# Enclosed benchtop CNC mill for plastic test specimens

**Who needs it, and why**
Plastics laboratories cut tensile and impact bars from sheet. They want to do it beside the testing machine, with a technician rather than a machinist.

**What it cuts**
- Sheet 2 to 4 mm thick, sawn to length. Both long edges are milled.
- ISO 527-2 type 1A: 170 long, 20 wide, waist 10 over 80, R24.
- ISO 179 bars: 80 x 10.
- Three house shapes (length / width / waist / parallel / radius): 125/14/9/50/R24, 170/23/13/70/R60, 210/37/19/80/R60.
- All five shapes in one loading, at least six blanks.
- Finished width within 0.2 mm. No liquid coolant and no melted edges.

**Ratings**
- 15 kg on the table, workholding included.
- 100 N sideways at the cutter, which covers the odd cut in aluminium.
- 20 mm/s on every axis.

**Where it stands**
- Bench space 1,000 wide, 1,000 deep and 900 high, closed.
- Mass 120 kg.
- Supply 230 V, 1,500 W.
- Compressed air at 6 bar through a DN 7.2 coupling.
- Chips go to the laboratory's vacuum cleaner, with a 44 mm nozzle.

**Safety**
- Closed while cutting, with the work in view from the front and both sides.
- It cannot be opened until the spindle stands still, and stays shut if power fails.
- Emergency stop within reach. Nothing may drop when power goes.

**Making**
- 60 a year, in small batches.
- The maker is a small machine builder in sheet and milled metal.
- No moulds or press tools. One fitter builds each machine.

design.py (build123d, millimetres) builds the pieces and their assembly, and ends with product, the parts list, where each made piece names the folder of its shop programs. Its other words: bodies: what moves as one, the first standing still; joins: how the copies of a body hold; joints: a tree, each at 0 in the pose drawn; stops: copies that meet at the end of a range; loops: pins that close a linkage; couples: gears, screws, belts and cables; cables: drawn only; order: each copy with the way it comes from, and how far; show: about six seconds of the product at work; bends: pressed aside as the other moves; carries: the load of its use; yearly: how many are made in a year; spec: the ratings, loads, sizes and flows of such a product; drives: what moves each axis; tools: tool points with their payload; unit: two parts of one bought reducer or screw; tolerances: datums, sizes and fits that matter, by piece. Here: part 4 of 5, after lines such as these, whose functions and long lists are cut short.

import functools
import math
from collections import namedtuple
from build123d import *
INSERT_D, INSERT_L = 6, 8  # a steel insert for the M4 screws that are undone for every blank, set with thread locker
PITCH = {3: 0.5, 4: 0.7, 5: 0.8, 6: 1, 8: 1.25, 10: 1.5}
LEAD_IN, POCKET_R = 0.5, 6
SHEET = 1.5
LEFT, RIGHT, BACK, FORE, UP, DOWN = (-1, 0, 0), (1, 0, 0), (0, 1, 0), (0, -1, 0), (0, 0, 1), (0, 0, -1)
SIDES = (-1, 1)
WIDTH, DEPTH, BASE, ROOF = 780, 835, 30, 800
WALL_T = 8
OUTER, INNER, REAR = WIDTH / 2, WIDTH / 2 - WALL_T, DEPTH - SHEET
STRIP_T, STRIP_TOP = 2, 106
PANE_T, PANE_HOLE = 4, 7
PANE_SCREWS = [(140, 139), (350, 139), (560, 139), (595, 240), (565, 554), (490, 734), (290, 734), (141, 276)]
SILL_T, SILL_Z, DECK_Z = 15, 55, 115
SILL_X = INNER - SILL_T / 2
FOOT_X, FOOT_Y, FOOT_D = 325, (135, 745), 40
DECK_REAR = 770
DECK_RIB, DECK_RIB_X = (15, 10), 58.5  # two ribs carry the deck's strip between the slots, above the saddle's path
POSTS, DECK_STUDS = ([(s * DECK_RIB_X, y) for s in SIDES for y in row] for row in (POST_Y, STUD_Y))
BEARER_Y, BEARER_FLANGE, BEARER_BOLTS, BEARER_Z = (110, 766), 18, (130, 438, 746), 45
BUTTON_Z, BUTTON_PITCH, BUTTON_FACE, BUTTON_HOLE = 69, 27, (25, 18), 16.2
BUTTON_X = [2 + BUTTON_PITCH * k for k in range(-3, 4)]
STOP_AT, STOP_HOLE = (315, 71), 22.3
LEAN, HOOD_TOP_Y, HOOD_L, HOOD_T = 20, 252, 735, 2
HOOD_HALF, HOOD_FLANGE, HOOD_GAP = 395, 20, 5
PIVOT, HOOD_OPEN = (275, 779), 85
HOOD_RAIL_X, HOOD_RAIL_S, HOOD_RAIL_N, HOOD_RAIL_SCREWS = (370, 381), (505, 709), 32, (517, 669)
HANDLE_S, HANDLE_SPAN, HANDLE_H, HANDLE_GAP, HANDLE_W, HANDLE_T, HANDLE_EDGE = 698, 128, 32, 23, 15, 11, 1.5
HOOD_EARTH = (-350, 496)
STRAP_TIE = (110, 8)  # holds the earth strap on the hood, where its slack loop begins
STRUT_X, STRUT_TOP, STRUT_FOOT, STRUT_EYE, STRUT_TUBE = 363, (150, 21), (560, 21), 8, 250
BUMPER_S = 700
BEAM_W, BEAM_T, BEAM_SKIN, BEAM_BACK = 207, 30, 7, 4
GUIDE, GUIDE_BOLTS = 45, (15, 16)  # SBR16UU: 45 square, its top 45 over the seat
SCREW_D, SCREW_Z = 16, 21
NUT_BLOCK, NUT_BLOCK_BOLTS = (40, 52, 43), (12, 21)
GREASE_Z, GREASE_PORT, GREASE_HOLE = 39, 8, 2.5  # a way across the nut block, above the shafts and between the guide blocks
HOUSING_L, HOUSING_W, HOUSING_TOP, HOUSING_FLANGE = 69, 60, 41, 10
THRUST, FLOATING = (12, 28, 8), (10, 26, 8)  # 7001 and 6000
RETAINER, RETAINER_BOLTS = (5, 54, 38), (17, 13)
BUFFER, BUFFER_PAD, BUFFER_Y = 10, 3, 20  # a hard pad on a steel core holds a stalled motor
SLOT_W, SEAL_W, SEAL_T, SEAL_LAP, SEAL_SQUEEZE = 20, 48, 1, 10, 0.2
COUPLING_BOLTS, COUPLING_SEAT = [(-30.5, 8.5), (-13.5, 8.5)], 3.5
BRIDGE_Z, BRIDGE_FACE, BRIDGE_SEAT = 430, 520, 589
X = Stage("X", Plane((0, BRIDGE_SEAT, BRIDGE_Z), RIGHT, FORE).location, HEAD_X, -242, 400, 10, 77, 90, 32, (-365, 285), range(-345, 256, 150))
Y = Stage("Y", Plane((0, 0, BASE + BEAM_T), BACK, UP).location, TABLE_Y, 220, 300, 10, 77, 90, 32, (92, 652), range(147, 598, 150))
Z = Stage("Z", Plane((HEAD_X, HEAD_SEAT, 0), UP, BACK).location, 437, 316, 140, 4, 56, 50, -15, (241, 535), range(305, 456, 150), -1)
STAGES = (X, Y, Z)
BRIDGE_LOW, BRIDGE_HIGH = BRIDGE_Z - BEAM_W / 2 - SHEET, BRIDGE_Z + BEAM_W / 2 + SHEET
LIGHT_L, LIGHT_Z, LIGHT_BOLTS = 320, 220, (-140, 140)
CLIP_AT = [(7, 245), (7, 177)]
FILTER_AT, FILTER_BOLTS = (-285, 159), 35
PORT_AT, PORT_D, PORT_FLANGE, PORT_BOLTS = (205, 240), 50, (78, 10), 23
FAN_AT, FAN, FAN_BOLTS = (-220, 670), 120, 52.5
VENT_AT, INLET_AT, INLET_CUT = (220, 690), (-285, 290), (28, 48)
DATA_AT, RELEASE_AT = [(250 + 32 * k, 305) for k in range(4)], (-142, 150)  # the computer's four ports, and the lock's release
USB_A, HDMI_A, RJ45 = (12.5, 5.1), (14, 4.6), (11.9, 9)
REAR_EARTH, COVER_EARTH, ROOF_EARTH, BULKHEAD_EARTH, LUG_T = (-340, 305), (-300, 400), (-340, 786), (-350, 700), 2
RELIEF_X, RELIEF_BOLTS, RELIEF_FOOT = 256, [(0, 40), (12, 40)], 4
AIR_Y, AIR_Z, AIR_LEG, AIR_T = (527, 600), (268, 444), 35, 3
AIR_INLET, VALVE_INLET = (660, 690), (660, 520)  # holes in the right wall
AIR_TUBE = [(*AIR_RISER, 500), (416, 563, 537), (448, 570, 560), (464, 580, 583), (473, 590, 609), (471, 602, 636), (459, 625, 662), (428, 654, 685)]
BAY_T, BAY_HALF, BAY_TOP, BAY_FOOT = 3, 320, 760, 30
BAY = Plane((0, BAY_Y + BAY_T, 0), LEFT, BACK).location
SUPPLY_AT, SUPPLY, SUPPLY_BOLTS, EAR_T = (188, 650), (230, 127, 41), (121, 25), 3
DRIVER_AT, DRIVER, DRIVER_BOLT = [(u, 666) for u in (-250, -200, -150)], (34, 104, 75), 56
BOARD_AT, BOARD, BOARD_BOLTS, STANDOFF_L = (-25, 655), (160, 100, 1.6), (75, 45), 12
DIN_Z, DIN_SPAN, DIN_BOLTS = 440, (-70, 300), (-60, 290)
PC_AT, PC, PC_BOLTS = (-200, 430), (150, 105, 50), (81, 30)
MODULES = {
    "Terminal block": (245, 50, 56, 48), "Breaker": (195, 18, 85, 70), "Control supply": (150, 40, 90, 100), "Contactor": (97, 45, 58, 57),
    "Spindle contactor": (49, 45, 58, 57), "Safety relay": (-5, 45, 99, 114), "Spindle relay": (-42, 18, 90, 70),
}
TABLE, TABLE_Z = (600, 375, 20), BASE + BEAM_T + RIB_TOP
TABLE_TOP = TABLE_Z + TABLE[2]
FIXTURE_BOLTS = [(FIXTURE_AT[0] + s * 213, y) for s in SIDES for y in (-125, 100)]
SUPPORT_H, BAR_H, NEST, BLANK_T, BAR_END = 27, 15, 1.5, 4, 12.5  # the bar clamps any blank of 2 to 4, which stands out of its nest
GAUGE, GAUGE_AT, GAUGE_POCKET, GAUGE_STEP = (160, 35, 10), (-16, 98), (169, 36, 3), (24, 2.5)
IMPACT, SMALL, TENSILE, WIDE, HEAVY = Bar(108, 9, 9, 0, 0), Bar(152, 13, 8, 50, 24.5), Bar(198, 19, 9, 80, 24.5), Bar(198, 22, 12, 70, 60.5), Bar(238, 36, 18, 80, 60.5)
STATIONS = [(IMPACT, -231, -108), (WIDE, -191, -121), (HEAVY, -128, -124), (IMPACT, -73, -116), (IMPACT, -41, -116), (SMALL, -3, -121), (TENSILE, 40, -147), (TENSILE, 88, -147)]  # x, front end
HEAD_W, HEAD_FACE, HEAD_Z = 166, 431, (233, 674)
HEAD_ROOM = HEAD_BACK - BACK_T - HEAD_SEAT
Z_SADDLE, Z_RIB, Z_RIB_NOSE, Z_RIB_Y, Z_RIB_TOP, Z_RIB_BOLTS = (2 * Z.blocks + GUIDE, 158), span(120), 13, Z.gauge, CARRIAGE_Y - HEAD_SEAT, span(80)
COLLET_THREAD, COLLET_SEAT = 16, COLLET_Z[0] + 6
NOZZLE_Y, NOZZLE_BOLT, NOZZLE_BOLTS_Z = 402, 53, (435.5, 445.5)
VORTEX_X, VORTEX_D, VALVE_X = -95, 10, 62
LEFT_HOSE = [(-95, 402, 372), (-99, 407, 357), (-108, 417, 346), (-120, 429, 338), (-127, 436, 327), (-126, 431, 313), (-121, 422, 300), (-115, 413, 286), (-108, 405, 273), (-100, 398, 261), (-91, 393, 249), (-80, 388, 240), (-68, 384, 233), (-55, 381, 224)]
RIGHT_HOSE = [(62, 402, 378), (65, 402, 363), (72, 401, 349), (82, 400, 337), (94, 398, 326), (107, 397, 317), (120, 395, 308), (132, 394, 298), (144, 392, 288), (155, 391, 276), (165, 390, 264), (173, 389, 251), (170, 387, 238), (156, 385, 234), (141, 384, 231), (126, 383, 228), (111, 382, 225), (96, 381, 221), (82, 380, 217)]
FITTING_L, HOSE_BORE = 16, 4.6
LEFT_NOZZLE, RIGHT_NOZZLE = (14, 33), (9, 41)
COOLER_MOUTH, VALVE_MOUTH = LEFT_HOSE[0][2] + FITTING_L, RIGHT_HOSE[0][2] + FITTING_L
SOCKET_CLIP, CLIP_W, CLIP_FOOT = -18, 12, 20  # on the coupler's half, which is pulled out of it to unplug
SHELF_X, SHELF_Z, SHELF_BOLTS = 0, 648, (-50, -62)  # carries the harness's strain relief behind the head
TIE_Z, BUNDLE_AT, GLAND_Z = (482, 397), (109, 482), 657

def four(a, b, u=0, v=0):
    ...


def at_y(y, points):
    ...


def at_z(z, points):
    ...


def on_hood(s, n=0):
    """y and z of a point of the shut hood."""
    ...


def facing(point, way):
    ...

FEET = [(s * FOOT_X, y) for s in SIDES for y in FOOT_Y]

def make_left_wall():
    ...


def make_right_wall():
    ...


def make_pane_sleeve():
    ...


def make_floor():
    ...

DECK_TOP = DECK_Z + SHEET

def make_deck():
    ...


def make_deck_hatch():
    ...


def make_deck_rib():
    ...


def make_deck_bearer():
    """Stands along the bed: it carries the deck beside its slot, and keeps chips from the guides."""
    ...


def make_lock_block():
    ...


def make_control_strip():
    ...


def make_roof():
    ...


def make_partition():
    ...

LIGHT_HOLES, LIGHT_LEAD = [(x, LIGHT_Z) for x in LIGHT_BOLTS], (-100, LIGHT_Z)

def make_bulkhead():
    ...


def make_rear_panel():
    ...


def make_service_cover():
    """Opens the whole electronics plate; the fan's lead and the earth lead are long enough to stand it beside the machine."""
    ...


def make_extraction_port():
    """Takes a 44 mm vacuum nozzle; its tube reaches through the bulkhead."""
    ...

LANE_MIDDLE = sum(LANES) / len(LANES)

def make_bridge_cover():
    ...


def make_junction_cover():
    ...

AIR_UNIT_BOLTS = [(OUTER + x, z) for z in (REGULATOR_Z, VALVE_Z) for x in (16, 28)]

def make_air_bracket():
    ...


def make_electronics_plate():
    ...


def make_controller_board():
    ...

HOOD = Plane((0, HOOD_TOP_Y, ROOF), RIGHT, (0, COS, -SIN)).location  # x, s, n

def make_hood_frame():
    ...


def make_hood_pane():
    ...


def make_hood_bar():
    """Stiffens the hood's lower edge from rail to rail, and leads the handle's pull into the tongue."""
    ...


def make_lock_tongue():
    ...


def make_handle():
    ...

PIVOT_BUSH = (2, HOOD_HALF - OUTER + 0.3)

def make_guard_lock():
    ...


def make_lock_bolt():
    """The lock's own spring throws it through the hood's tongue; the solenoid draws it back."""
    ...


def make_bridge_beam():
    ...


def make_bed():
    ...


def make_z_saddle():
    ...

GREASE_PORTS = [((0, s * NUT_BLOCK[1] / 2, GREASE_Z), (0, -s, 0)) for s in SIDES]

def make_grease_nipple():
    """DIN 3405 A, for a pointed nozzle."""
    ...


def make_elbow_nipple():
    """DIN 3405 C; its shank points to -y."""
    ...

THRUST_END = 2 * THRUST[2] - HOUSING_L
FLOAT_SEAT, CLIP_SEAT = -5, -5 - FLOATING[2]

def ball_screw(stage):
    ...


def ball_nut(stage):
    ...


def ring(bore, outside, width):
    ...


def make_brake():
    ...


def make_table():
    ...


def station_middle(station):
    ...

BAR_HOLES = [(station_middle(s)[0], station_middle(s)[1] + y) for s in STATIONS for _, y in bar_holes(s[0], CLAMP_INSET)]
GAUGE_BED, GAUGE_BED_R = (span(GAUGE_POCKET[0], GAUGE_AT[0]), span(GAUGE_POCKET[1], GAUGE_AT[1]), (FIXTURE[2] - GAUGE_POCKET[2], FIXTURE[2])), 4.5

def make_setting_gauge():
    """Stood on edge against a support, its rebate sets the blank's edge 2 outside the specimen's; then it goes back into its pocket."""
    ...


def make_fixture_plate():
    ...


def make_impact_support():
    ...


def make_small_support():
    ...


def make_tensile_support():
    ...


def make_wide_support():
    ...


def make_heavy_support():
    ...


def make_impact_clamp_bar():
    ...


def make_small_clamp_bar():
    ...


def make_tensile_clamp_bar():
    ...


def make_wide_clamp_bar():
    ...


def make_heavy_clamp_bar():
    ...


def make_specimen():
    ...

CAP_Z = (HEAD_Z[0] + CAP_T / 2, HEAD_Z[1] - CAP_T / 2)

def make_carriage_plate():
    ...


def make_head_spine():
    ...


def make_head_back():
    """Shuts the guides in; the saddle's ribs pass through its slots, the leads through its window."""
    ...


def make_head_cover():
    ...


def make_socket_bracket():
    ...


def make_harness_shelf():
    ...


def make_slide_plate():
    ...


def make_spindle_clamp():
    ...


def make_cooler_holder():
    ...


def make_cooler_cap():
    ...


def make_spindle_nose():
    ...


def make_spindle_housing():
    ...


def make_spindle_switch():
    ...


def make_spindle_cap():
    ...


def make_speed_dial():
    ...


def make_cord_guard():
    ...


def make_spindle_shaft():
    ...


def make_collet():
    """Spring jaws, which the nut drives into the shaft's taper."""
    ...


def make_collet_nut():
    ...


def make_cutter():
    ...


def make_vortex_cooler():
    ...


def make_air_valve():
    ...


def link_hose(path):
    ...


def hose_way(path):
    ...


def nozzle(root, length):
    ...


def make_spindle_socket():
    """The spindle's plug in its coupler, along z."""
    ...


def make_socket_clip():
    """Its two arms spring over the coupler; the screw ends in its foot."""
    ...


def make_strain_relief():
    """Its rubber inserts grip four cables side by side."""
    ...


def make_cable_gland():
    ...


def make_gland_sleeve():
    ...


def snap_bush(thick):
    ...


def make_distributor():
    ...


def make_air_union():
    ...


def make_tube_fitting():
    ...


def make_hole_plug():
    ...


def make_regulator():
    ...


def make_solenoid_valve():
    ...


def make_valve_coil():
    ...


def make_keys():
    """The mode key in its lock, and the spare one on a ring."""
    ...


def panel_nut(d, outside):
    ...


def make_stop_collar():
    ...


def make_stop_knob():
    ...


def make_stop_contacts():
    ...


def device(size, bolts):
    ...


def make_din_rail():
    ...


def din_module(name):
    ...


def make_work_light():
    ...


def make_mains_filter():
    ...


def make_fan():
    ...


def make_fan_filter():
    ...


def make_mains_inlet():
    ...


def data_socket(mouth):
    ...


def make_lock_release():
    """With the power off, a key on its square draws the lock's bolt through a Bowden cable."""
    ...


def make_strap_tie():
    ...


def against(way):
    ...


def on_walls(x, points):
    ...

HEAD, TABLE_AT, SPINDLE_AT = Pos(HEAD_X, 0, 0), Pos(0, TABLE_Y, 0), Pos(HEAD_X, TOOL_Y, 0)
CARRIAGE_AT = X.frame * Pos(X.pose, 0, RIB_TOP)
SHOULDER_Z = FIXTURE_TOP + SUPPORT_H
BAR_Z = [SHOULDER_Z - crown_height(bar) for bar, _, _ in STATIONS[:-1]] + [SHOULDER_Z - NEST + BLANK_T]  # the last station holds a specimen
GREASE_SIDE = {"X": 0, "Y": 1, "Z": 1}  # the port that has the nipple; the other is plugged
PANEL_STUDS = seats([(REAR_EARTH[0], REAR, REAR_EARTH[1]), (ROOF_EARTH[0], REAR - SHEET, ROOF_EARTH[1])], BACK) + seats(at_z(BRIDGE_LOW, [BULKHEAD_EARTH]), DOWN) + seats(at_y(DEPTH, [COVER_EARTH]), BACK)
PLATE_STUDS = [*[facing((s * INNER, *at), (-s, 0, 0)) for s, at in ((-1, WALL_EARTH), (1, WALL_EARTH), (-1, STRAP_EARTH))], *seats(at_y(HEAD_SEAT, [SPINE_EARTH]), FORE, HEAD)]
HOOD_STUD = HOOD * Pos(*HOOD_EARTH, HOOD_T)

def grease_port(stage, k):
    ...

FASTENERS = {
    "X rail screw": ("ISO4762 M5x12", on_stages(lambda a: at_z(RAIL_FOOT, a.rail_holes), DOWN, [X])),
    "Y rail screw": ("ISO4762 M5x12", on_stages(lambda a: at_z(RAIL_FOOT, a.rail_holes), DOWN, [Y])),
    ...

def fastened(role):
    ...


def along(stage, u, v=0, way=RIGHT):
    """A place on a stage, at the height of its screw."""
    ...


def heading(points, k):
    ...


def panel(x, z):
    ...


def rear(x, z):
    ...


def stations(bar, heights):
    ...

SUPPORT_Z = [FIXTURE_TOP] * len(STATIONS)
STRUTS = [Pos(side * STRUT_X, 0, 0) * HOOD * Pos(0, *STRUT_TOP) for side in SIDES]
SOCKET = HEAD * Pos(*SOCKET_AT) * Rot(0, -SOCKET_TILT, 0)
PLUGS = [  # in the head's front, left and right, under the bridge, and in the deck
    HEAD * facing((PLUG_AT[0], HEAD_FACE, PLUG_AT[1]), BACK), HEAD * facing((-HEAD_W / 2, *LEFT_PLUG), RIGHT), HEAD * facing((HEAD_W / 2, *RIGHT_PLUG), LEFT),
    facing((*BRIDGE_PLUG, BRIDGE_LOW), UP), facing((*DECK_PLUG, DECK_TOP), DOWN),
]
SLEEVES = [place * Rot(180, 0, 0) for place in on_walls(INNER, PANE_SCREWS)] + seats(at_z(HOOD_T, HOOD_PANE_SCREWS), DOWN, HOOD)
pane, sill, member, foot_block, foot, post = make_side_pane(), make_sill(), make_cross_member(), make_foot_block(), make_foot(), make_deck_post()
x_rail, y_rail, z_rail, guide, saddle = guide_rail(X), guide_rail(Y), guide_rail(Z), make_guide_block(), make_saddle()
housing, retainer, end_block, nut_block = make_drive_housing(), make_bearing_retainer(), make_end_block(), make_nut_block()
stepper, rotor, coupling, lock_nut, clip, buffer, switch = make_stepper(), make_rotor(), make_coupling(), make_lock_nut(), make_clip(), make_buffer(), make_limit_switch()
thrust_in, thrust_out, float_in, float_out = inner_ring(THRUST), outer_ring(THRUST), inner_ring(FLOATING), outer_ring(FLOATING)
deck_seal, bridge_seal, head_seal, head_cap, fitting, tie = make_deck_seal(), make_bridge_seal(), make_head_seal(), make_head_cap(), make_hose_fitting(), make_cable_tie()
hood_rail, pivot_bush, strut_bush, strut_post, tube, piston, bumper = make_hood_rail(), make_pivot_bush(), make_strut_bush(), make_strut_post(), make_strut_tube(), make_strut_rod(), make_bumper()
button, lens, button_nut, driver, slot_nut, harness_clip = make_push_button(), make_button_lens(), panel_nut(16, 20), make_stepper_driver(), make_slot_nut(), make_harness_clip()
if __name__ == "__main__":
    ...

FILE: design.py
    tube_fitting, large_nut, bearer, relief, lug = make_tube_fitting(), panel_nut(22, 28), make_deck_bearer(), make_strain_relief(), ring(4.3, 9, LUG_T)
    impact_support, impact_bar, tensile_support, tensile_bar = make_impact_support(), make_impact_clamp_bar(), make_tensile_support(), make_tensile_clamp_bar()
    plug, sleeve, deck_rib, usb_socket, nipple, insert = make_hole_plug(), make_pane_sleeve(), make_deck_rib(), data_socket(USB_A), make_grease_nipple(), ring(4, INSERT_D, INSERT_L)
    assembly = Compound(children=[
        Location() * make_left_wall(),  # Left wall-1
        Location() * make_right_wall(),  # Right wall-1
        *[Pos(x, 0, 0) * pane for x in (-INNER, INNER - PANE_T)],  # Side pane
        *[place * sleeve for place in SLEEVES],  # Pane sleeve
        *[Pos(side * SILL_X, 0, 0) * sill for side in SIDES],  # Sill
        Pos(0, STRIP_T, 0) * member,  # Cross member-1
        Pos(0, REAR, 0) * Rot(0, 0, 180) * member,  # Cross member-2
        *[Pos(0, y, 0) * Rot(0, 0, turn) * foot_block for turn in (180, 0) for y in FOOT_Y],  # Foot block
        *[Pos(x, y, 0) * foot for x, y in FEET],  # Foot
        Location() * make_floor(),  # Floor-1
        Y.frame * make_bed(),  # Bed-1
        *[Pos(x, y, BASE + BEAM_T) * post for x, y in POSTS],  # Deck post
        *[place * bearer for place in (Pos(0, sum(BEARER_Y), 0) * Rot(0, 0, 180), Location())],  # Deck bearer
        Location() * make_deck(),  # Deck-1
        *[Pos(side * DECK_RIB_X, 0, DECK_TOP) * deck_rib for side in SIDES],  # Deck rib
        Location() * make_deck_hatch(),  # Deck hatch-1
        Location() * make_lock_block(),  # Lock block-1
        *[Y.frame * Pos(0, side * Y.gauge, DECK_Z - BASE - BEAM_T - SEAL_T) * deck_seal for side in SIDES],  # Deck seal
        Location() * make_guard_lock(),  # Guard lock-1
        Location() * make_lock_bolt(),  # Lock bolt-1
        X.frame * make_bridge_beam(),  # Bridge beam-1
        Location() * make_bridge_cover(),  # Bridge cover-1
        *[X.frame * Pos(0, side * X.gauge, BRIDGE_SEAT - BRIDGE_FACE - SHEET - SEAL_T) * bridge_seal for side in SIDES],  # Bridge seal
        Location() * make_partition(),  # Partition-1
        Location() * make_junction_cover(),  # Junction cover-1
        Location() * make_bulkhead(),  # Bulkhead-1
        Pos(0, DECK_REAR, LIGHT_Z) * make_work_light(),  # Work light-1
        *[Pos(x, DECK_REAR + SHEET, z) * harness_clip for x, z in CLIP_AT],  # Harness clip
        Pos(FILTER_AT[0], DECK_REAR + SHEET, FILTER_AT[1]) * make_mains_filter(),  # Mains filter-1
        Location() * make_roof(),  # Roof-1
        Location() * make_rear_panel(),  # Rear panel-1
        Location() * make_service_cover(),  # Service cover-1
        rear(*PORT_AT) * make_extraction_port(),  # Extraction port-1
        rear(*FAN_AT) * Pos(0, 0, -25) * make_fan(),  # Fan-1
        rear(*FAN_AT) * Pos(0, 0, SHEET) * make_fan_filter(),  # Fan filter-1
        rear(*INLET_AT) * make_mains_inlet(),  # Mains inlet-1
        *[rear(*at) * usb_socket for at in DATA_AT[:2]],  # USB socket
        rear(*DATA_AT[2]) * data_socket(HDMI_A),  # Screen socket-1
        rear(*DATA_AT[3]) * data_socket(RJ45),  # Network socket-1
        rear(*RELEASE_AT) * make_lock_release(),  # Lock release-1
        *[place * large_nut for place in (panel(*STOP_AT) * Pos(0, 0, -STRIP_T - 4), *[rear(*at) * Pos(0, 0, -SHEET - 4) for at in DATA_AT + [RELEASE_AT]])],  # Panel nut
        Location() * make_control_strip(),  # Control strip-1
        *[panel(x, BUTTON_Z) * button for x in BUTTON_X if x != BUTTON_X[5]],  # Push button
        *[panel(x, BUTTON_Z) * lens for x in BUTTON_X[:2]],  # White lens
        *[panel(x, BUTTON_Z) * lens for x in BUTTON_X[2:4]],  # Red lens
        *[panel(x, BUTTON_Z) * lens for x in BUTTON_X[4::2]],  # Green lens
        panel(BUTTON_X[5], BUTTON_Z) * button,  # Key switch-1
        panel(BUTTON_X[5], BUTTON_Z) * make_keys(),  # Keys-1
        *[panel(x, BUTTON_Z) * Pos(0, 0, -STRIP_T - 4) * button_nut for x in BUTTON_X],  # Button nut
        panel(*STOP_AT) * make_stop_collar(),  # Stop collar-1
        panel(*STOP_AT) * make_stop_knob(),  # Stop knob-1
        panel(*STOP_AT) * make_stop_contacts(),  # Stop contacts-1
        Location() * make_air_bracket(),  # Air bracket-1
        Location() * make_regulator(),  # Regulator-1
        Location() * make_solenoid_valve(),  # Solenoid valve-1
        Location() * make_valve_coil(),  # Valve coil-1
        Plane((INNER, *AIR_INLET), BACK, RIGHT).location * make_air_union(),  # Air union-1

        *[facing(AIR_TUBE[k], heading(AIR_TUBE, k)) * tube_fitting for k in (3, 5)],  # Tube fitting
        facing((OUTER, *VALVE_INLET), LEFT) * snap_bush(WALL_T),  # Wall bush-1
        facing((LIGHT_LEAD[0], DECK_REAR + SHEET, LIGHT_Z), FORE) * snap_bush(SHEET),  # Snap bush-1
        *[place * relief for place in (Pos(RELIEF_X, LANE_MIDDLE, BRIDGE_HIGH), HEAD * Pos(SHELF_X, LANE_MIDDLE, SHELF_Z) * Rot(0, 0, 180))],  # Strain relief
        *[place * lug for place in (*PANEL_STUDS, *PLATE_STUDS, HOOD_STUD)],  # Earth lug
        Location() * make_electronics_plate(),  # Electronics plate-1
        BAY * Pos(*SUPPLY_AT) * device(SUPPLY, SUPPLY_BOLTS),  # Drive supply-1
        BAY * Pos(*PC_AT) * device(PC, PC_BOLTS),  # Computer-1
        *[BAY * Pos(*at) * driver for at in DRIVER_AT],  # Stepper driver
        BAY * Pos(*BOARD_AT, STANDOFF_L - BAY_T) * make_controller_board(),  # Controller board-1
        BAY * Pos(0, DIN_Z) * make_din_rail(),  # DIN rail-1
        BAY * Pos(MODULES["Terminal block"][0], DIN_Z) * din_module("Terminal block"),  # Terminal block-1
        BAY * Pos(MODULES["Breaker"][0], DIN_Z) * din_module("Breaker"),  # Breaker-1
        BAY * Pos(MODULES["Control supply"][0], DIN_Z) * din_module("Control supply"),  # Control supply-1
        BAY * Pos(MODULES["Contactor"][0], DIN_Z) * din_module("Contactor"),  # Contactor-1
        BAY * Pos(MODULES["Spindle contactor"][0], DIN_Z) * din_module("Spindle contactor"),  # Spindle contactor-1
        BAY * Pos(MODULES["Safety relay"][0], DIN_Z) * din_module("Safety relay"),  # Safety relay-1
        BAY * Pos(MODULES["Spindle relay"][0], DIN_Z) * din_module("Spindle relay"),  # Spindle relay-1
        *[X.frame * Pos(0, side * X.gauge) * x_rail for side in SIDES],  # X rail
        *[Y.frame * Pos(0, side * Y.gauge) * y_rail for side in SIDES],  # Y rail
        *[Z.frame * Pos(0, side * Z.gauge) * z_rail for side in SIDES],  # Z rail
        *[a.frame * Pos(a.pose + u, v) * guide for a in STAGES for u, v in a.guides],  # Guide block
        *[a.frame * Pos(a.pose, 0) * saddle for a in (X, Y)],  # Saddle
        Z.frame * Pos(Z.pose, 0) * make_z_saddle(),  # Z saddle-1
        *[a.frame * Pos(a.motor, 0) * housing for a in STAGES],  # Drive housing
        *[a.frame * Pos(a.motor - HOUSING_L, 0) * retainer for a in STAGES],  # Bearing retainer
        *[a.frame * Pos(a.end, 0) * end_block for a in STAGES],  # End block
        *[a.frame * Pos(a.pose + a.nut, 0) * nut_block for a in STAGES],  # Nut block
        *[grease_port(a, GREASE_SIDE[a.name]) * nipple for a in (X, Z)],  # Grease nipple
        Y.frame * Pos(Y.pose + Y.nut, NUT_BLOCK[1] / 2, GREASE_Z) * make_elbow_nipple(),  # Elbow nipple-1
        X.frame * ball_screw(X),  # X ball screw-1
        Y.frame * ball_screw(Y),  # Y ball screw-1
        Z.frame * ball_screw(Z),  # Z ball screw-1
        X.frame * Pos(X.pose + X.nut, 0) * ball_nut(X),  # X ball nut-1
        Y.frame * Pos(Y.pose + Y.nut, 0) * ball_nut(Y),  # Y ball nut-1
        Z.frame * Pos(Z.pose + Z.nut, 0) * ball_nut(Z),  # Z ball nut-1
        *[along(a, a.motor - HOUSING_L + u) * thrust_in for a in STAGES for u in (THRUST[2], 0)],  # Thrust bearing inner
        *[along(a, a.motor - HOUSING_L + u) * thrust_out for a in STAGES for u in (THRUST[2], 0)],  # Thrust bearing outer
        *[along(a, a.end + CLIP_SEAT) * float_in for a in STAGES],  # End bearing inner
        *[along(a, a.end + CLIP_SEAT) * float_out for a in STAGES],  # End bearing outer
        *[a.frame * Plane((a.end + CLIP_SEAT, 0, SCREW_Z), DOWN, LEFT).location * clip for a in STAGES],  # Clip
        *[along(a, a.motor + THRUST_END) * lock_nut for a in STAGES],  # Lock nut
        *[a.frame * Pos(a.motor, 0) * coupling for a in STAGES],  # Coupling
        *[a.frame * Pos(a.motor, 0) * stepper for a in (X, Y)],  # Stepper
        *[a.frame * Pos(a.motor, 0) * rotor for a in (X, Y)],  # Stepper rotor
        Z.frame * Pos(Z.motor, 0, 2 * SCREW_Z) * Rot(180, 0, 0) * stepper,  # Z stepper-1
        Z.frame * Pos(Z.motor, 0) * rotor,  # Z stepper rotor-1
        Z.frame * Pos(Z.motor, 0) * make_brake(),  # Z brake-1
        *[along(a, a.end, BUFFER_Y) * buffer for a in STAGES],  # End buffer
        *[along(a, a.motor - HOUSING_L - RETAINER[0], BUFFER_Y, LEFT) * buffer for a in STAGES],  # Drive buffer
        *[a.frame * Pos(u, v) * switch for a in STAGES for u, v in a.sensors],  # Limit switch
        TABLE_AT * Pos(0, 0, TABLE_Z) * make_table(),  # Table-1
        *[TABLE_AT * Pos(x, y, TABLE_TOP) * slot_nut for x, y in FIXTURE_BOLTS],  # Slot nut
        TABLE_AT * Pos(0, 0, TABLE_TOP) * make_fixture_plate(),  # Fixture plate-1
        TABLE_AT * Pos(*GAUGE_AT, TABLE_TOP + GAUGE_BED[2][0]) * make_setting_gauge(),  # Setting gauge-1
        *[TABLE_AT * Pos(x, y, SHOULDER_Z - LEAD_IN - INSERT_L) * insert for x, y in BAR_HOLES],  # Thread insert
        *[place * impact_support for place in stations(IMPACT, SUPPORT_Z)],  # Impact support
        *[place * make_small_support() for place in stations(SMALL, SUPPORT_Z)],  # Small support
        *[place * tensile_support for place in stations(TENSILE, SUPPORT_Z)],  # Tensile support
        *[place * make_wide_support() for place in stations(WIDE, SUPPORT_Z)],  # Wide support
        *[place * make_heavy_support() for place in stations(HEAVY, SUPPORT_Z)],  # Heavy support
        *[place * impact_bar for place in stations(IMPACT, BAR_Z)],  # Impact clamp bar
        *[place * make_small_clamp_bar() for place in stations(SMALL, BAR_Z)],  # Small clamp bar
        *[place * tensile_bar for place in stations(TENSILE, BAR_Z)],  # Tensile clamp bar
        *[place * make_wide_clamp_bar() for place in stations(WIDE, BAR_Z)],  # Wide clamp bar
        *[place * make_heavy_clamp_bar() for place in stations(HEAVY, BAR_Z)],  # Heavy clamp bar
        TABLE_AT * Pos(*station_middle(STATIONS[-1]), BAR_Z[-1] - BLANK_T) * make_specimen(),  # Specimen-1
        CARRIAGE_AT * make_carriage_plate(),  # Carriage plate-1
        Z.frame * make_head_spine(),  # Head spine-1
        *[Z.frame * Pos(z, 0) * Rot(0, 0, turn) * head_cap for z, turn in zip(CAP_Z, (0, 180))],  # Head cap
        HEAD * make_head_cover(),  # Head cover-1
        HEAD * make_head_back(),  # Head back-1
        *[Z.frame * Pos(0, side * Z_RIB_Y, HEAD_ROOM - SEAL_T) * head_seal for side in SIDES],  # Head seal
        *[place * plug for place in PLUGS],  # Hole plug
        HEAD * make_socket_bracket(),  # Socket bracket-1
        HEAD * make_harness_shelf(),  # Harness shelf-1
        SOCKET * make_spindle_socket(),  # Spindle socket-1
        SOCKET * Pos(0, 0, SOCKET_CLIP) * make_socket_clip(),  # Socket clip-1
        *[HEAD * Pos(0, 0, z) * tie for z in TIE_Z],  # Cable tie
        HEAD * Pos(HEAD_W / 2, BUNDLE_AT[1], GLAND_Z) * make_cable_gland(),  # Cable gland-1
        HEAD * Pos(HEAD_W / 2, BUNDLE_AT[1], GLAND_Z) * make_gland_sleeve(),  # Gland sleeve-1
        HEAD * make_distributor(),  # Distributor-1
        HEAD * make_slide_plate(),  # Slide plate-1
        HEAD * make_spindle_clamp(),  # Spindle clamp-1
        SPINDLE_AT * make_spindle_nose(),  # Spindle nose-1
        SPINDLE_AT * make_spindle_housing(),  # Spindle housing-1
        SPINDLE_AT * make_spindle_cap(),  # Spindle cap-1
        SPINDLE_AT * make_spindle_switch(),  # Spindle switch-1
        SPINDLE_AT * make_speed_dial(),  # Speed dial-1
        SPINDLE_AT * make_cord_guard(),  # Cord guard-1
        SPINDLE_AT * make_spindle_shaft(),  # Spindle shaft-1
        SPINDLE_AT * make_collet(),  # Collet-1
        SPINDLE_AT * make_collet_nut(),  # Collet nut-1
        SPINDLE_AT * make_cutter(),  # Cutter-1
        HEAD * make_cooler_holder(),  # Cooler holder-1
        HEAD * make_cooler_cap(),  # Cooler cap-1
        HEAD * Pos(VORTEX_X, NOZZLE_Y, 0) * make_vortex_cooler(),  # Vortex cooler-1
        *[HEAD * Pos(*path[0]) * Pos(0, 0, FITTING_L) * fitting for path in (LEFT_HOSE, RIGHT_HOSE)],  # Hose fitting
        HEAD * link_hose(LEFT_HOSE),  # Left hose-1
        HEAD * facing(LEFT_HOSE[-1], hose_way(LEFT_HOSE)) * nozzle(*LEFT_NOZZLE),  # Left nozzle-1
        HEAD * make_air_valve(),  # Air valve-1
        HEAD * link_hose(RIGHT_HOSE),  # Right hose-1
        HEAD * facing(RIGHT_HOSE[-1], hose_way(RIGHT_HOSE)) * nozzle(*RIGHT_NOZZLE),  # Right nozzle-1
        Location() * make_hood_frame(),  # Hood frame-1
        HOOD * Pos(0, 0, HOOD_T) * make_hood_pane(),  # Hood pane-1
        *[HOOD * Pos(side * sum(HOOD_RAIL_X) / 2, 0, 0) * hood_rail for side in SIDES],  # Hood rail
        HOOD * make_hood_bar(),  # Hood bar-1
        HOOD * make_lock_tongue(),  # Lock tongue-1
        HOOD * Pos(0, HANDLE_S, 0) * Rot(-90, 0, 0) * make_handle(),  # Handle-1
        *[HOOD * Pos(side * (INNER + WALL_T / 2), BUMPER_S, HOOD_GAP) * bumper for side in SIDES],  # Bumper
        HOOD * Pos(HOOD_EARTH[0], STRAP_TIE[0], 0) * make_strap_tie(),  # Strap tie-1
        *[place * Rot(180, 0, 0) * pivot_bush for place in on_walls(OUTER + sum(PIVOT_BUSH), [PIVOT])],  # Pivot bush
        *[place * Rot(180, 0, 0) * strut_post for place in on_walls(INNER, [on_hood(*STRUT_TOP)])],  # Strut post
        *[place * Rot(180, 0, 0) * strut_bush for place in on_walls(HOOD_RAIL_X[0], [on_hood(*STRUT_FOOT)])],  # Strut bush
        *[place * tube for place in STRUTS],  # Gas spring tube
        *[place * piston for place in STRUTS],  # Gas spring rod
        *fastened("X rail screw"),  # X rail screw
        *fastened("Y rail screw"),  # Y rail screw
        *fastened("Z rail screw"),  # Z rail screw
        *fastened("Saddle screw"),  # Saddle screw
        *fastened("Axis dowel"),  # Axis dowel
        *fastened("Grease plug"),  # Grease plug
        *fastened("Ball nut screw"),  # Ball nut screw
        *fastened("Retainer screw"),  # Retainer screw
        *fastened("Motor screw"),  # Motor screw
        *fastened("Coupling screw"),  # Coupling screw
        *fastened("Housing screw"),  # Housing screw
        *fastened("End block screw"),  # End block screw
        *fastened("Switch screw"),  # Switch screw
        *fastened("Bed screw"),  # Bed screw
        *fastened("Corner screw"),  # Corner screw
        *fastened("Panel corner screw"),  # Panel corner screw
        *fastened("Foot block screw"),  # Foot block screw
        *fastened("Floor screw"),  # Floor screw
        *fastened("Deck screw"),  # Deck screw
        *fastened("Post screw"),  # Post screw
        *fastened("Rib stud"),  # Rib stud
        *fastened("Rib nut"),  # Rib nut
        *fastened("Bearer nut"),  # Bearer nut
        *fastened("Bearer screw"),  # Bearer screw
        *fastened("Hatch screw"),  # Hatch screw
        *fastened("Hatch nut"),  # Hatch nut
        *fastened("Lock screw"),  # Lock screw
        *fastened("Sill screw"),  # Sill screw
        *fastened("Bridge screw"),  # Bridge screw
        *fastened("Bridge dowel"),  # Bridge dowel
        *fastened("Partition screw"),  # Partition screw
        *fastened("Bulkhead screw"),  # Bulkhead screw
        *fastened("Bulkhead nut"),  # Bulkhead nut
        *fastened("Roof screw"),  # Roof screw
        *fastened("Roof nut"),  # Roof nut
        *fastened("Roof rear nut"),  # Roof rear nut
        *fastened("Pane screw"),  # Pane screw
        *fastened("Strip screw"),  # Strip screw
        *fastened("Rear screw"),  # Rear screw
        *fastened("Service screw"),  # Service screw
        *fastened("Service nut"),  # Service nut
        *fastened("Cover screw"),  # Cover screw
        *fastened("Seal screw"),  # Seal screw
        *fastened("Seal nut"),  # Seal nut
        *fastened("Junction screw"),  # Junction screw
        *fastened("Junction nut"),  # Junction nut
        *fastened("Light screw"),  # Light screw
        *fastened("Clip screw"),  # Clip screw
        *fastened("Filter screw"),  # Filter screw
        *fastened("Filter nut"),  # Filter nut
        *fastened("Port screw"),  # Port screw
        *fastened("Fan screw"),  # Fan screw
        *fastened("Fan nut"),  # Fan nut
        *fastened("Panel earth screw"),  # Panel earth screw
        *fastened("Panel earth nut"),  # Panel earth nut
        *fastened("Plate earth screw"),  # Plate earth screw
        *fastened("Relief screw"),  # Relief screw
        *fastened("Air bracket screw"),  # Air bracket screw
        *fastened("Air unit screw"),  # Air unit screw
        *fastened("Plate screw"),  # Plate screw
        *fastened("Plate foot screw"),  # Plate foot screw
        *fastened("Plate foot nut"),  # Plate foot nut
        *fastened("Device screw"),  # Device screw
        *fastened("Device nut"),  # Device nut
        *fastened("Driver screw"),  # Driver screw
        *fastened("Driver nut"),  # Driver nut
        *fastened("Standoff"),  # Standoff
        *fastened("Board screw"),  # Board screw
        *fastened("Hood screw"),  # Hood screw
        *fastened("Hood earth screw"),  # Hood earth screw
        *fastened("Hood nut"),  # Hood nut
        *fastened("Hood rail screw"),  # Hood rail screw
        *fastened("Handle screw"),  # Handle screw
        *fastened("Hood dowel"),  # Hood dowel
        *fastened("Tongue screw"),  # Tongue screw
        *fastened("Pivot screw"),  # Pivot screw
        *fastened("Strut post screw"),  # Strut post screw
        *fastened("Strut bush screw"),  # Strut bush screw
        *fastened("Table screw"),  # Table screw
        *fastened("Table dowel"),  # Table dowel
        *fastened("Fixture screw"),  # Fixture screw
        *fastened("Fixture dowel"),  # Fixture dowel
        *fastened("Support screw"),  # Support screw
        *fastened("Clamp bar screw"),  # Clamp bar screw
        *fastened("Carriage screw"),  # Carriage screw
        *fastened("Carriage dowel"),  # Carriage dowel
        *fastened("Spine screw"),  # Spine screw
        *fastened("Spine dowel"),  # Spine dowel
        *fastened("Head cap screw"),  # Head cap screw
        *fastened("Head back screw"),  # Head back screw
        *fastened("Head back nut"),  # Head back nut
        *fastened("Distributor screw"),  # Distributor screw
        *fastened("Head cover screw"),  # Head cover screw
        *fastened("Socket bracket screw"),  # Socket bracket screw
        *fastened("Socket bracket nut"),  # Socket bracket nut
        *fastened("Socket screw"),  # Socket screw
        *fastened("Shelf screw"),  # Shelf screw
        *fastened("Shelf nut"),  # Shelf nut
        *fastened("Head relief screw"),  # Head relief screw
        *fastened("Slide screw"),  # Slide screw
        *fastened("Slide dowel"),  # Slide dowel
        *fastened("Clamp screw"),  # Clamp screw
        *fastened("Clamp dowel"),  # Clamp dowel
        *fastened("Pinch screw"),  # Pinch screw
        *fastened("Holder screw"),  # Holder screw
        *fastened("Cooler screw"),  # Cooler screw
        *fastened("Valve screw"),  # Valve screw
    ])


# ---------------------------------------------------------------- product
ALU, EXTRUDED, BENT_ALU, STEEL = "aluminium 6061-T6", "aluminium 6063-T6", "aluminium 5052-H32", "steel DC01"
GREY, WHITE, BLUE, COVER_BLUE, BRIGHT, DARK = "#c3c4c3 paint", "#e4e4e2 paint", "#1e33a6 paint", "#403f8c paint", "aluminium", "#8b8782 anodised aluminium"
MADE = {
    "Left wall": (ALU, GREY), "Right wall": (ALU, GREY), "Side pane": ("PC", "clear"), "Sill": (EXTRUDED, BRIGHT), "Cross member": (EXTRUDED, BRIGHT),
    "Foot block": (ALU, BRIGHT), "Floor": (BENT_ALU, BRIGHT), "Bed": (EXTRUDED, BRIGHT), "Deck": (BENT_ALU, COVER_BLUE),
    "Deck rib": (EXTRUDED, COVER_BLUE), "Deck hatch": (BENT_ALU, COVER_BLUE), "Deck bearer": (BENT_ALU, BRIGHT), "Lock block": (EXTRUDED, BRIGHT), "Hood bar": (ALU, BRIGHT), "Harness shelf": (STEEL, "black paint"),
    "Bridge beam": (EXTRUDED, BRIGHT), "Bridge cover": (BENT_ALU, COVER_BLUE), "Partition": (EXTRUDED, WHITE),
    "Junction cover": (STEEL, GREY), "Bulkhead": (BENT_ALU, GREY), "Roof": (BENT_ALU, GREY), "Rear panel": (BENT_ALU, GREY), "Service cover": (BENT_ALU, GREY), "Extraction port": ("acetal (POM)", "black plastic"),
    "Control strip": (STEEL, WHITE), "Air bracket": (STEEL, GREY), "Electronics plate": (BENT_ALU, BRIGHT), "Controller board": ("FR4", "green plastic"),
    "Saddle": (ALU, BRIGHT), "Z saddle": (ALU, BRIGHT), "Drive housing": (ALU, BRIGHT), "Bearing retainer": (ALU, BRIGHT), "End block": (ALU, BRIGHT), "Nut block": (ALU, BRIGHT),
    "Table": (EXTRUDED, BRIGHT), "Fixture plate": (ALU, BRIGHT), "Setting gauge": (ALU, BRIGHT),
    **{f"{kind} {part}": (ALU, DARK) for kind in ("Impact", "Small", "Tensile", "Wide", "Heavy") for part in ("support", "clamp bar")},
    "Carriage plate": (ALU, BRIGHT), "Head spine": (ALU, BRIGHT), "Head cap": (ALU, BRIGHT), "Head back": (BENT_ALU, BRIGHT), "Head cover": (STEEL, COVER_BLUE),
    "Socket bracket": (STEEL, "black paint"), "Slide plate": (EXTRUDED, BRIGHT), "Spindle clamp": (ALU, BRIGHT), "Cooler holder": (ALU, BRIGHT), "Cooler cap": (ALU, BRIGHT),
    "Hood frame": (STEEL, BLUE), "Hood pane": ("PC", "clear"), "Hood rail": (ALU, BRIGHT), "Handle": (ALU, BRIGHT),
    **{name: ("brass C360", "brass") for name in ("Pivot bush", "Strut post", "Strut bush")},
}


def threads(points, way, d, length, male=False, pitch=None):
    return [{"male": male, "d": d, "pitch": pitch or PITCH[d], "from": list(p), "to": list(Vector(p) + Vector(way) * length)} for p in points]


def bought(name, finish, grams, *lists, **more):
    return {"bought": name, "finish": finish, "grams": grams, **({"threads": sum(lists, [])} if lists else {}), **more}


ORIGIN, BLACK, ORANGE, HOSE_BLUE, CASE_GREY = [(0, 0, 0)], "black plastic", "#e8733a plastic", "#1479b8 plastic", "#9a9c9e plastic"
GUIDE_UNIT, STEPPER = "SBR16 linear guide: supported hardened shaft with open ball blocks", "NEMA 23 stepper motor 1.5 Nm 4.2 A (keyed socket)"
BRAKE_STEPPER, SPINDLE_UNIT = STEPPER + " with spring-applied brake 24 V 0.2 A", "router spindle motor 230 V 1050 W 25000 rpm, class II, with overload cut-out"
BUTTON, KEY, STOP = "illuminated push button 24 V 18 x 25", "key switch 24 V 18 x 25 with two keys", "emergency stop button 22 mm, two break contacts"
LOCK = "solenoid guard lock 24 V 7 W, spring locked, power to release, two safety contacts"
VALVE, GAS_SPRING, GLAND = "solenoid air valve G1/4 24 V 3 W", "gas spring 15/6 150 N with dynamic end damping for any position, made to length", "snap-in cable gland 12 mm with bend sleeve"
CONTACTOR, BUSH_THREAD = "contactor 230 V 9 A with mirror contact, coil 24 V", threads([(0, 0, -SHEET)], DOWN, 22, 12, True, 1)
SCREW_UNIT = {a.name: f"ball screw 16 x {a.lead} with flange nut, {a.name} axis" for a in STAGES}
BOUGHT = {
    **{f"{a.name} rail": bought(GUIDE_UNIT, "steel", round(2.56 * (a.rail[1] - a.rail[0]))) for a in STAGES},
    "Guide block": bought(GUIDE_UNIT, BRIGHT, 150, threads(at_z(GUIDE, four(*GUIDE_BOLTS)), DOWN, 5, 12)),
    **{f"{a.name} ball screw": bought(SCREW_UNIT[a.name], "steel", round(1.35 * (a.motor - a.end)), threads([(a.motor + THRUST_END, 0, SCREW_Z)], RIGHT, 12, 14, True, 1)) for a in STAGES},
    **{f"{a.name} ball nut": bought(SCREW_UNIT[a.name], "steel", 220) for a in STAGES},
    "Thrust bearing inner": bought("sealed angular contact ball bearing 7001 2RS 12 x 28 x 8", "steel", 7),
    "Thrust bearing outer": bought("sealed angular contact ball bearing 7001 2RS 12 x 28 x 8", "steel", 16),
    "End bearing inner": {"bought": "BEARING 6000"},
    "End bearing outer": {"bought": "BEARING 6000"},
    "Clip": {"bought": "DIN6799 8"},
    "Lock nut": bought("bearing lock nut M12x1", "blackened steel", 15, threads(ORIGIN, UP, 12, 12, pitch=1)),
    "Coupling": bought("clamping jaw coupling 25 x 30, bores 10 and 8", BRIGHT, 30, threads(at_z(SCREW_Z - 0.5, COUPLING_BOLTS), DOWN, 3, 8)),
    "Stepper": bought(STEPPER, "black paint", 750), "Stepper rotor": bought(STEPPER, "steel", 300),
    "Z stepper": bought(BRAKE_STEPPER, "black paint", 750), "Z stepper rotor": bought(BRAKE_STEPPER, "steel", 300), "Z brake": bought(BRAKE_STEPPER, BRIGHT, 350),
    **{name: bought("stop buffer 10 x 10, steel core with M4 stud and 3 mm polyurethane rubber pad 90 Shore A", "black rubber", 5, threads(ORIGIN, DOWN, 4, 4.5, True)) for name in ("End buffer", "Drive buffer")},
    "Limit switch": bought("inductive limit switch 8 x 8 x 20, range 3 mm on all metals, 24 V PNP, pigtail with M8 plug", "nickel", 8),
    "Grease nipple": bought("funnel grease nipple DIN 3405 A M6", "zinc steel", 2, threads(ORIGIN, DOWN, 6, 5, True)),
    "Elbow nipple": bought("funnel grease nipple DIN 3405 C M6, 90 degrees", "zinc steel", 8, threads(ORIGIN, FORE, 6, 5, True)),
    "Pane sleeve": bought("headed compression limiter for M4, 6 x 4, head 12", "zinc steel", 2),
    "Foot": bought("rubber machine foot 40 mm with M8 stud", "black rubber", 60, threads([(0, 0, BASE)], UP, 8, 18, True)),
    "Deck post": bought("hexagon spacer M4 x 55", "zinc steel", 16, threads(ORIGIN, DOWN, 4, 6, True), threads([(0, 0, DECK_Z - BASE - BEAM_T)], DOWN, 4, 10)),
    "Lock bolt": bought(LOCK, "steel", 5),
    "Guard lock": bought(LOCK, "#c2452a plastic", 260),
    "Lock tongue": bought("the guard lock's own coded actuator, angled", "stainless steel", 45),
    "Lock release": bought("the guard lock's key-operated Bowden release, M22", "zinc steel", 60, BUSH_THREAD),
    "Work light": bought("LED bar light 24 V 5 W", "#d9cfb0 plastic", 110, threads([(x, 0, 0) for x in LIGHT_BOLTS], FORE, 4, 9)),
    "Harness clip": bought("screw-on harness clip", BLACK, 6, threads(ORIGIN, BACK, 4, 10)),
    "Mains filter": bought("mains filter 250 V 10 A", "zinc steel", 190),
    "Fan": bought("fan 120 mm 24 V 3 W", BLACK, 150),
    "Fan filter": bought("fan guard 120 mm with filter mat", BLACK, 45),
    "Mains inlet": bought("IEC C14 mains inlet 250 V 10 A with fuse and two-pole main switch", BLACK, 35),
    "USB socket": bought("USB-A panel socket M22", BLACK, 15, BUSH_THREAD),
    "Screen socket": bought("HDMI panel socket M22", BLACK, 15, BUSH_THREAD),
    "Network socket": bought("RJ45 panel socket M22", BLACK, 15, BUSH_THREAD),
    "Panel nut": bought("panel nut M22x1", BLACK, 2, threads(ORIGIN, UP, 22, 4, pitch=1)),
    "Push button": bought(BUTTON, BLACK, 9, threads([(0, 0, -STRIP_T)], DOWN, 16, 10, True, 1)),
    "White lens": bought(BUTTON, "white plastic", 1), "Red lens": bought(BUTTON, "#d2301f plastic", 1), "Green lens": bought(BUTTON, "#2fc04c plastic", 1),
    "Key switch": bought(KEY, BLACK, 14, threads([(0, 0, -STRIP_T)], DOWN, 16, 10, True, 1)), "Keys": bought(KEY, "#3a3a3c plastic", 10),
    "Button nut": bought("panel nut M16x1", BLACK, 1, threads(ORIGIN, UP, 16, 4, pitch=1)),
    "Stop collar": bought(STOP, "#f2df1c plastic", 25, threads([(0, 0, -STRIP_T)], DOWN, 22, 6, True, 1)), "Stop knob": bought(STOP, "#e23a44 plastic", 12), "Stop contacts": bought(STOP, BLACK, 40),
    "Regulator": bought("air filter regulator G1/4 6 bar with gauge", CASE_GREY, 260, threads(at_y(AIR_Y[0] + AIR_T, AIR_UNIT_BOLTS[:2]), BACK, 4, 10)),
    "Solenoid valve": bought(VALVE, CASE_GREY, 150, threads(at_y(AIR_Y[0] + AIR_T, AIR_UNIT_BOLTS[2:]), BACK, 4, 10)), "Valve coil": bought(VALVE, BLACK, 70),
    "Drive supply": bought("enclosed power supply 230 V to 48 V 300 W", BRIGHT, 1300),
    "Computer": bought("fanless box PC 24 V 15 W", "dark grey paint", 800),
    "Stepper driver": bought("stepper driver 48 V 4.2 A with two-channel safe torque off", "black paint", 280),
    "DIN rail": bought("DIN rail 35 x 7.5", "zinc steel", 120),
    "Terminal block": bought("DIN rail terminal block 250 V 24 A with earth terminals", CASE_GREY, 110),
    "Breaker": bought("circuit breaker 230 V 10 A", "white plastic", 110),
    "Control supply": bought("DIN rail power supply 230 V to 24 V 60 W", CASE_GREY, 330),
    **{name: bought(CONTACTOR, "dark grey plastic", 230) for name in ("Contactor", "Spindle contactor")},
    "Safety relay": bought("configurable two-channel safety relay 24 V with safe timer and mode inputs", "yellow plastic", 250),
    "Spindle relay": bought("solid state relay 230 V 10 A, input 24 V", "dark grey plastic", 120),
    "Slot nut": bought("slot nut M6 for 8 mm T-slots", "zinc steel", 11, threads([(0, 0, -0.6)], DOWN, 6, 7.4)),
    "Thread insert": bought("solid thread insert M4 x 8, outside M6", "stainless steel", 1, threads(ORIGIN, UP, INSERT_D, INSERT_L, True), threads(ORIGIN, UP, 4, INSERT_L)),
    "Specimen": bought("acrylic tensile specimen ISO 527 1A", "clear", 12, material="acrylic", prop=True),
    "Hole plug": bought("snap-in hole plug 19 mm", "#a9adc4 plastic", 1),
    "Spindle socket": bought("mains plug and coupler 250 V 10 A", CASE_GREY, 70),
    "Socket clip": bought("snap clip 26 mm with M4 insert", BLACK, 4, threads([(0, CLIP_FOOT, 0)], FORE, 4, 5.6)),
    "Cable tie": bought("cable tie with self-adhesive mount", "#c9c9c4 plastic", 2), "Strap tie": bought("cable tie 2.5 with self-adhesive mount 12.5", BLACK, 1),
    "Cable gland": bought(GLAND, "white plastic", 3), "Gland sleeve": bought(GLAND, BLACK, 2),
    "Spindle nose": bought(SPINDLE_UNIT, "#3d4143 paint", 220), "Spindle housing": bought(SPINDLE_UNIT, "#7f8a96 plastic", 1000), "Spindle cap": bought(SPINDLE_UNIT, "#e0352f plastic", 260),
    "Spindle switch": bought(SPINDLE_UNIT, "#33373b plastic", 5), "Speed dial": bought(SPINDLE_UNIT, "#b4aca6 plastic", 3), "Cord guard": bought(SPINDLE_UNIT, "black rubber", 12),
    "Spindle shaft": bought(SPINDLE_UNIT, "steel", 160, threads([(0, 0, COLLET_SEAT)], UP, COLLET_THREAD, 15, True, 1)),
    "Collet": bought("spring collet 6 mm", "steel", 3, material="spring steel"),
    "Collet nut": bought("collet nut M16x1", "blackened steel", 38, threads([(0, 0, COLLET_SEAT - 2)], UP, COLLET_THREAD, 18, pitch=1)),
    "Cutter": {"bought": "carbide end mill 6 x 50, two flutes", "finish": "steel"},
    "Vortex cooler": bought("vortex air cooler 6 bar", "stainless steel", 210, threads([(0, 0, COOLER_MOUTH)], UP, 10, 8, pitch=1)),
    "Air valve": bought("air manifold with needle valve, 6 bar", BRIGHT, 70, threads([(VALVE_X, NOZZLE_Y, VALVE_MOUTH)], UP, 10, 8, pitch=1)),
    "Hose fitting": bought("link hose connector M10x1", ORANGE, 3, threads(ORIGIN, UP, 10, 6, True, 1)),
    "Left hose": bought("link hose 1/4 inch, 13 links", HOSE_BLUE, 22), "Right hose": bought("link hose 1/4 inch, 18 links", HOSE_BLUE, 30),
    "Left nozzle": bought("round nozzle for link hose", ORANGE, 3), "Right nozzle": bought("stainless jet nozzle for link hose", "stainless steel", 9),
    "Air union": bought("Y push fitting M10 for air tube, 10 bar", BLACK, 14, threads(ORIGIN, UP, 10, WALL_T, True)),
    "Tube fitting": bought("inline push fitting for 6 mm air tube", BLACK, 3),
    "Snap bush": bought("snap bush 12 mm for sheet", BLACK, 0.3), "Wall bush": bought("snap bush 12 mm for plate", BLACK, 0.5),
    "Strain relief": bought("strain relief block for four cables of 6 to 10 mm", BLACK, 10), "Earth lug": bought("ring terminal M4 with toothed washer", "zinc steel", 0.8),
    "Distributor": bought("cable distribution box 48 V 8 A", BLACK, 55),
    **{name: bought("self-adhesive NBR lip seal 48 x 1, cut to length", "black rubber", grams, material="rubber NBR") for name, grams in (("Deck seal", 28), ("Bridge seal", 34), ("Head seal", 16))},
    "Bumper": {"bought": "FOOT 8x3"},
    "Gas spring tube": bought(GAS_SPRING, "black paint", 130), "Gas spring rod": bought(GAS_SPRING, "chrome", 70),
}


def one(*names):
    return [f"{name}-1" for name in names]


def each(name, count=None):
    return [f"{name}-{k + 1}" for k in range(count or len(FASTENERS[name][1]))]


def screws(*roles):
    return [c for role in roles for c in each(role)]


def share(name, k, shares, count=None):
    """The k-th of equal shares of a piece's copies."""
    names = each(name, count)
    return names[k * len(names) // shares:(k + 1) * len(names) // shares]


def own(stage, name, per=1):
    """A stage's copies of a piece that all three have."""
    return share(name, STAGES.index(stage), 3, None if name in FASTENERS else 3 * per)


def point(place):
    return [round(v, 3) for v in place.position]


def toward(stage, way):
    return [round(v, 3) for v in (stage.frame * Pos(way)).position - stage.frame.position]


def motor(stage):
    return one("Z stepper", "Z stepper rotor") if stage is Z else [f"{name}-{STAGES.index(stage) + 1}" for name in ("Stepper", "Stepper rotor")]


def saddle_of(stage):
    return one("Z saddle") if stage is Z else [f"Saddle-{STAGES.index(stage) + 1}"]


def nipple_of(stage):
    return {"X": ["Grease nipple-1"], "Y": ["Elbow nipple-1"], "Z": ["Grease nipple-2"]}[stage.name]


def carried(a):
    return saddle_of(a) + own(a, "Guide block", 4) + own(a, "Nut block") + one(f"{a.name} ball nut") + own(a, "Saddle screw") + own(a, "Ball nut screw") + nipple_of(a) + own(a, "Grease plug")


def turning(a):
    return one(f"{a.name} ball screw") + own(a, "Thrust bearing inner", 2) + own(a, "End bearing inner") + own(a, "Clip") + own(a, "Lock nut") + own(a, "Coupling") + own(a, "Coupling screw") + motor(a)[1:]


def standing(a):
    singles = ("Drive housing", "Bearing retainer", "End block", "End bearing outer", "End buffer", "Drive buffer", "Retainer screw", "Motor screw", "Housing screw", "End block screw", "Switch screw", "Axis dowel")
    return [c for name in singles for c in own(a, name)] + own(a, "Thrust bearing outer", 2) + own(a, "Limit switch", 2) + each(f"{a.name} rail", 2) + each(f"{a.name} rail screw") + motor(a)[:1]


def put(copies, way=None, travel=60, **more):
    return {"put": copies, **({"from": list(way), "travel": round(travel)} if way else {}), **more}


def group(name, steps, way=None, travel=60, **more):
    return [{"group": name, "steps": steps}, put([f"@{name}"], way, travel, **more)]


def both(name, outside=1, travel=40):
    """A piece's left half of copies, then its right half, from outside or (-1) from inside."""
    return [put(share(name, k, 2), (side * outside, 0, 0), travel) for k, side in enumerate(SIDES)]

# The master rail is tightened against its shoulder, and the dowels set the ball screw parallel to it. The second rail and the
# nut block stay finger tight until the saddle has been run from end to end, and are tightened where they have settled.
# Every 300 hours the nuts are greased through the hole plugs, and the shafts are oiled through the lips and the head's side plugs.
def stage_steps(a):
    top, far, near, long = toward(a, UP), toward(a, LEFT), toward(a, RIGHT), a.motor - a.end + 40
    bearings = [put([own(a, "Thrust bearing inner", 2)[k], own(a, "Thrust bearing outer", 2)[k]], far, 30) for k in (0, 1)]
    spindle = [put(one(f"{a.name} ball screw", f"{a.name} ball nut")), put(own(a, "Nut block"), near, long), put(own(a, "Ball nut screw"), far, 25), put(own(a, "End bearing inner") + own(a, "End bearing outer"), far, 20), put(own(a, "Clip"), top, 20)]
    greased = toward(a, against(GREASE_PORTS[GREASE_SIDE[a.name]][1]))
    spindle += [put(nipple_of(a), greased, 20), put(own(a, "Grease plug"), against(greased), 20)]
    drive = [
        put(own(a, "Drive housing")), *bearings, put(own(a, "Bearing retainer"), far, 20), put(own(a, "Retainer screw"), far, 20), put(own(a, "Drive buffer"), far, 20),
        *group(f"{a.name} screw", spindle, far, 60),
        {"put": own(a, "Lock nut"), "path": [toward(a, (30, 0, 0)), toward(a, (0, 0, 50))]},
        put(own(a, "Coupling"), near, 45), put(motor(a) + one("Z brake") * (a is Z), near, 30), put(own(a, "Motor screw"), near, 20), put(own(a, "Coupling screw"), top, 40),
        *group(f"{a.name} end", [put(own(a, "End block")), put(own(a, "End buffer"), near, 20)], far, 40),
    ]
    rails = [put([f"{a.name} rail-{k + 1}", *own(a, "Guide block", 4)[2 * k:2 * k + 2]], top) for k in (0, 1)]
    return [
        put(own(a, "Axis dowel") + own(a, "Limit switch", 2), top), put(own(a, "Switch screw"), top), *rails, put(each(f"{a.name} rail screw"), top),
        *group(f"{a.name} drive", drive, top, 80), put(own(a, "Housing screw") + own(a, "End block screw"), top), put(saddle_of(a), top), put(own(a, "Saddle screw"), top),
    ]


def hose_steps(copies, path):
    return [put([c], way, 20) for c, way in zip(copies, (None, DOWN, DOWN, hose_way(path)))]


def panel_earth(k, inside):
    return [put([f"Panel earth screw-{k}"], against(inside), 20), put([f"Earth lug-{k}"], inside, 20), put([f"Panel earth nut-{k}"], inside, 20)]


def plate_earth(k, way):
    return [put([f"Earth lug-{len(PANEL_STUDS) + k}"], way, 20), put([f"Plate earth screw-{k}"], way, 20)]


WALL_SLEEVES = 2 * len(PANE_SCREWS)
HOOD_SLEEVES = each("Pane sleeve", len(SLEEVES))[WALL_SLEEVES:]


def wall_steps(k):
    side = SIDES[k]
    glazed = [put(one(("Left wall", "Right wall")[k]))] + [put(c, (-side, 0, 0)) for c in ([f"Side pane-{k + 1}"], share("Pane sleeve", k, 2, WALL_SLEEVES), share("Pane screw", k, 2))]
    glazed += [step for stud in ((1, 3), (2,))[k] for step in plate_earth(stud, (-side, 0, 0))]
    return [put(share("Bridge dowel", k, 2), (side, 0, 0)), *group(f"glazed wall {k + 1}", glazed, (side, 0, 0)), put(share("Bridge screw", k, 2), (side, 0, 0))]


BAR_COPIES = {"Impact": 3, "Small": 1, "Tensile": 2, "Wide": 1, "Heavy": 1}
SUPPORTS, BARS = ([c for kind, n in BAR_COPIES.items() for c in each(f"{kind} {part}", n)] for part in ("support", "clamp bar"))
SPINDLE_CASE = one("Spindle nose", "Spindle housing", "Spindle cap", "Spindle switch", "Speed dial", "Cord guard")
COOLER_SET, BLOWER_SET = ["Vortex cooler-1", "Hose fitting-1", "Left hose-1", "Left nozzle-1"], ["Air valve-1", "Hose fitting-2", "Right hose-1", "Right nozzle-1"]
LENSES = [[f"Push button-{k + 1}", lens] for k, lens in enumerate(each("White lens", 2) + each("Red lens", 2) + each("Green lens", 2))]

BASE_STEPS = [
    put(one("Bed")), *stage_steps(Y), put(each("Table dowel"), UP), put(each("Deck post", len(POSTS)), UP),
    *[step for k, side in enumerate(SIDES) for step in group(f"bearer {k + 1}", [put([f"Deck bearer-{k + 1}"]), put(share("Bearer nut", k, 2), DOWN, 10)], (side, 0, 0))],
    *both("Bearer screw"), put(one("Lock block"), UP), put(one("Guard lock", "Lock bolt"), UP), put(each("Lock screw"), UP),
    put(["Cross member-1"], FORE), put(share("Bed screw", 0, 2), FORE), put(["Cross member-2"], BACK), put(share("Bed screw", 1, 2), BACK),
    put(each("Sill", 2), UP, 80), put(share("Corner screw", 0, 2), FORE), put(share("Corner screw", 1, 2), BACK),
    put(each("Foot block", 4), DOWN), put(each("Foot block screw"), DOWN), put(one("Floor"), DOWN), put(each("Floor screw"), DOWN), put(each("Foot", 4), DOWN),
]
DECK_STEPS = [
    put(one("Deck")), put(screws("Rib stud", "Hatch nut"), DOWN), put(each("Deck seal", 2), DOWN),
    put(each("Deck rib", 2) + ["Deck hatch-1", "Hole plug-5"], UP), put(screws("Rib nut", "Hatch screw"), UP),
]
INSERTS = each("Thread insert", len(BAR_HOLES))
FIXTURE_STEPS = [
    put(one("Fixture plate")), put(each("Fixture dowel"), DOWN), put(SUPPORTS + one("Setting gauge"), UP), put(each("Support screw"), DOWN),
    put(INSERTS + one("Specimen"), UP), put(BARS, UP), put(each("Clamp bar screw"), UP),
]
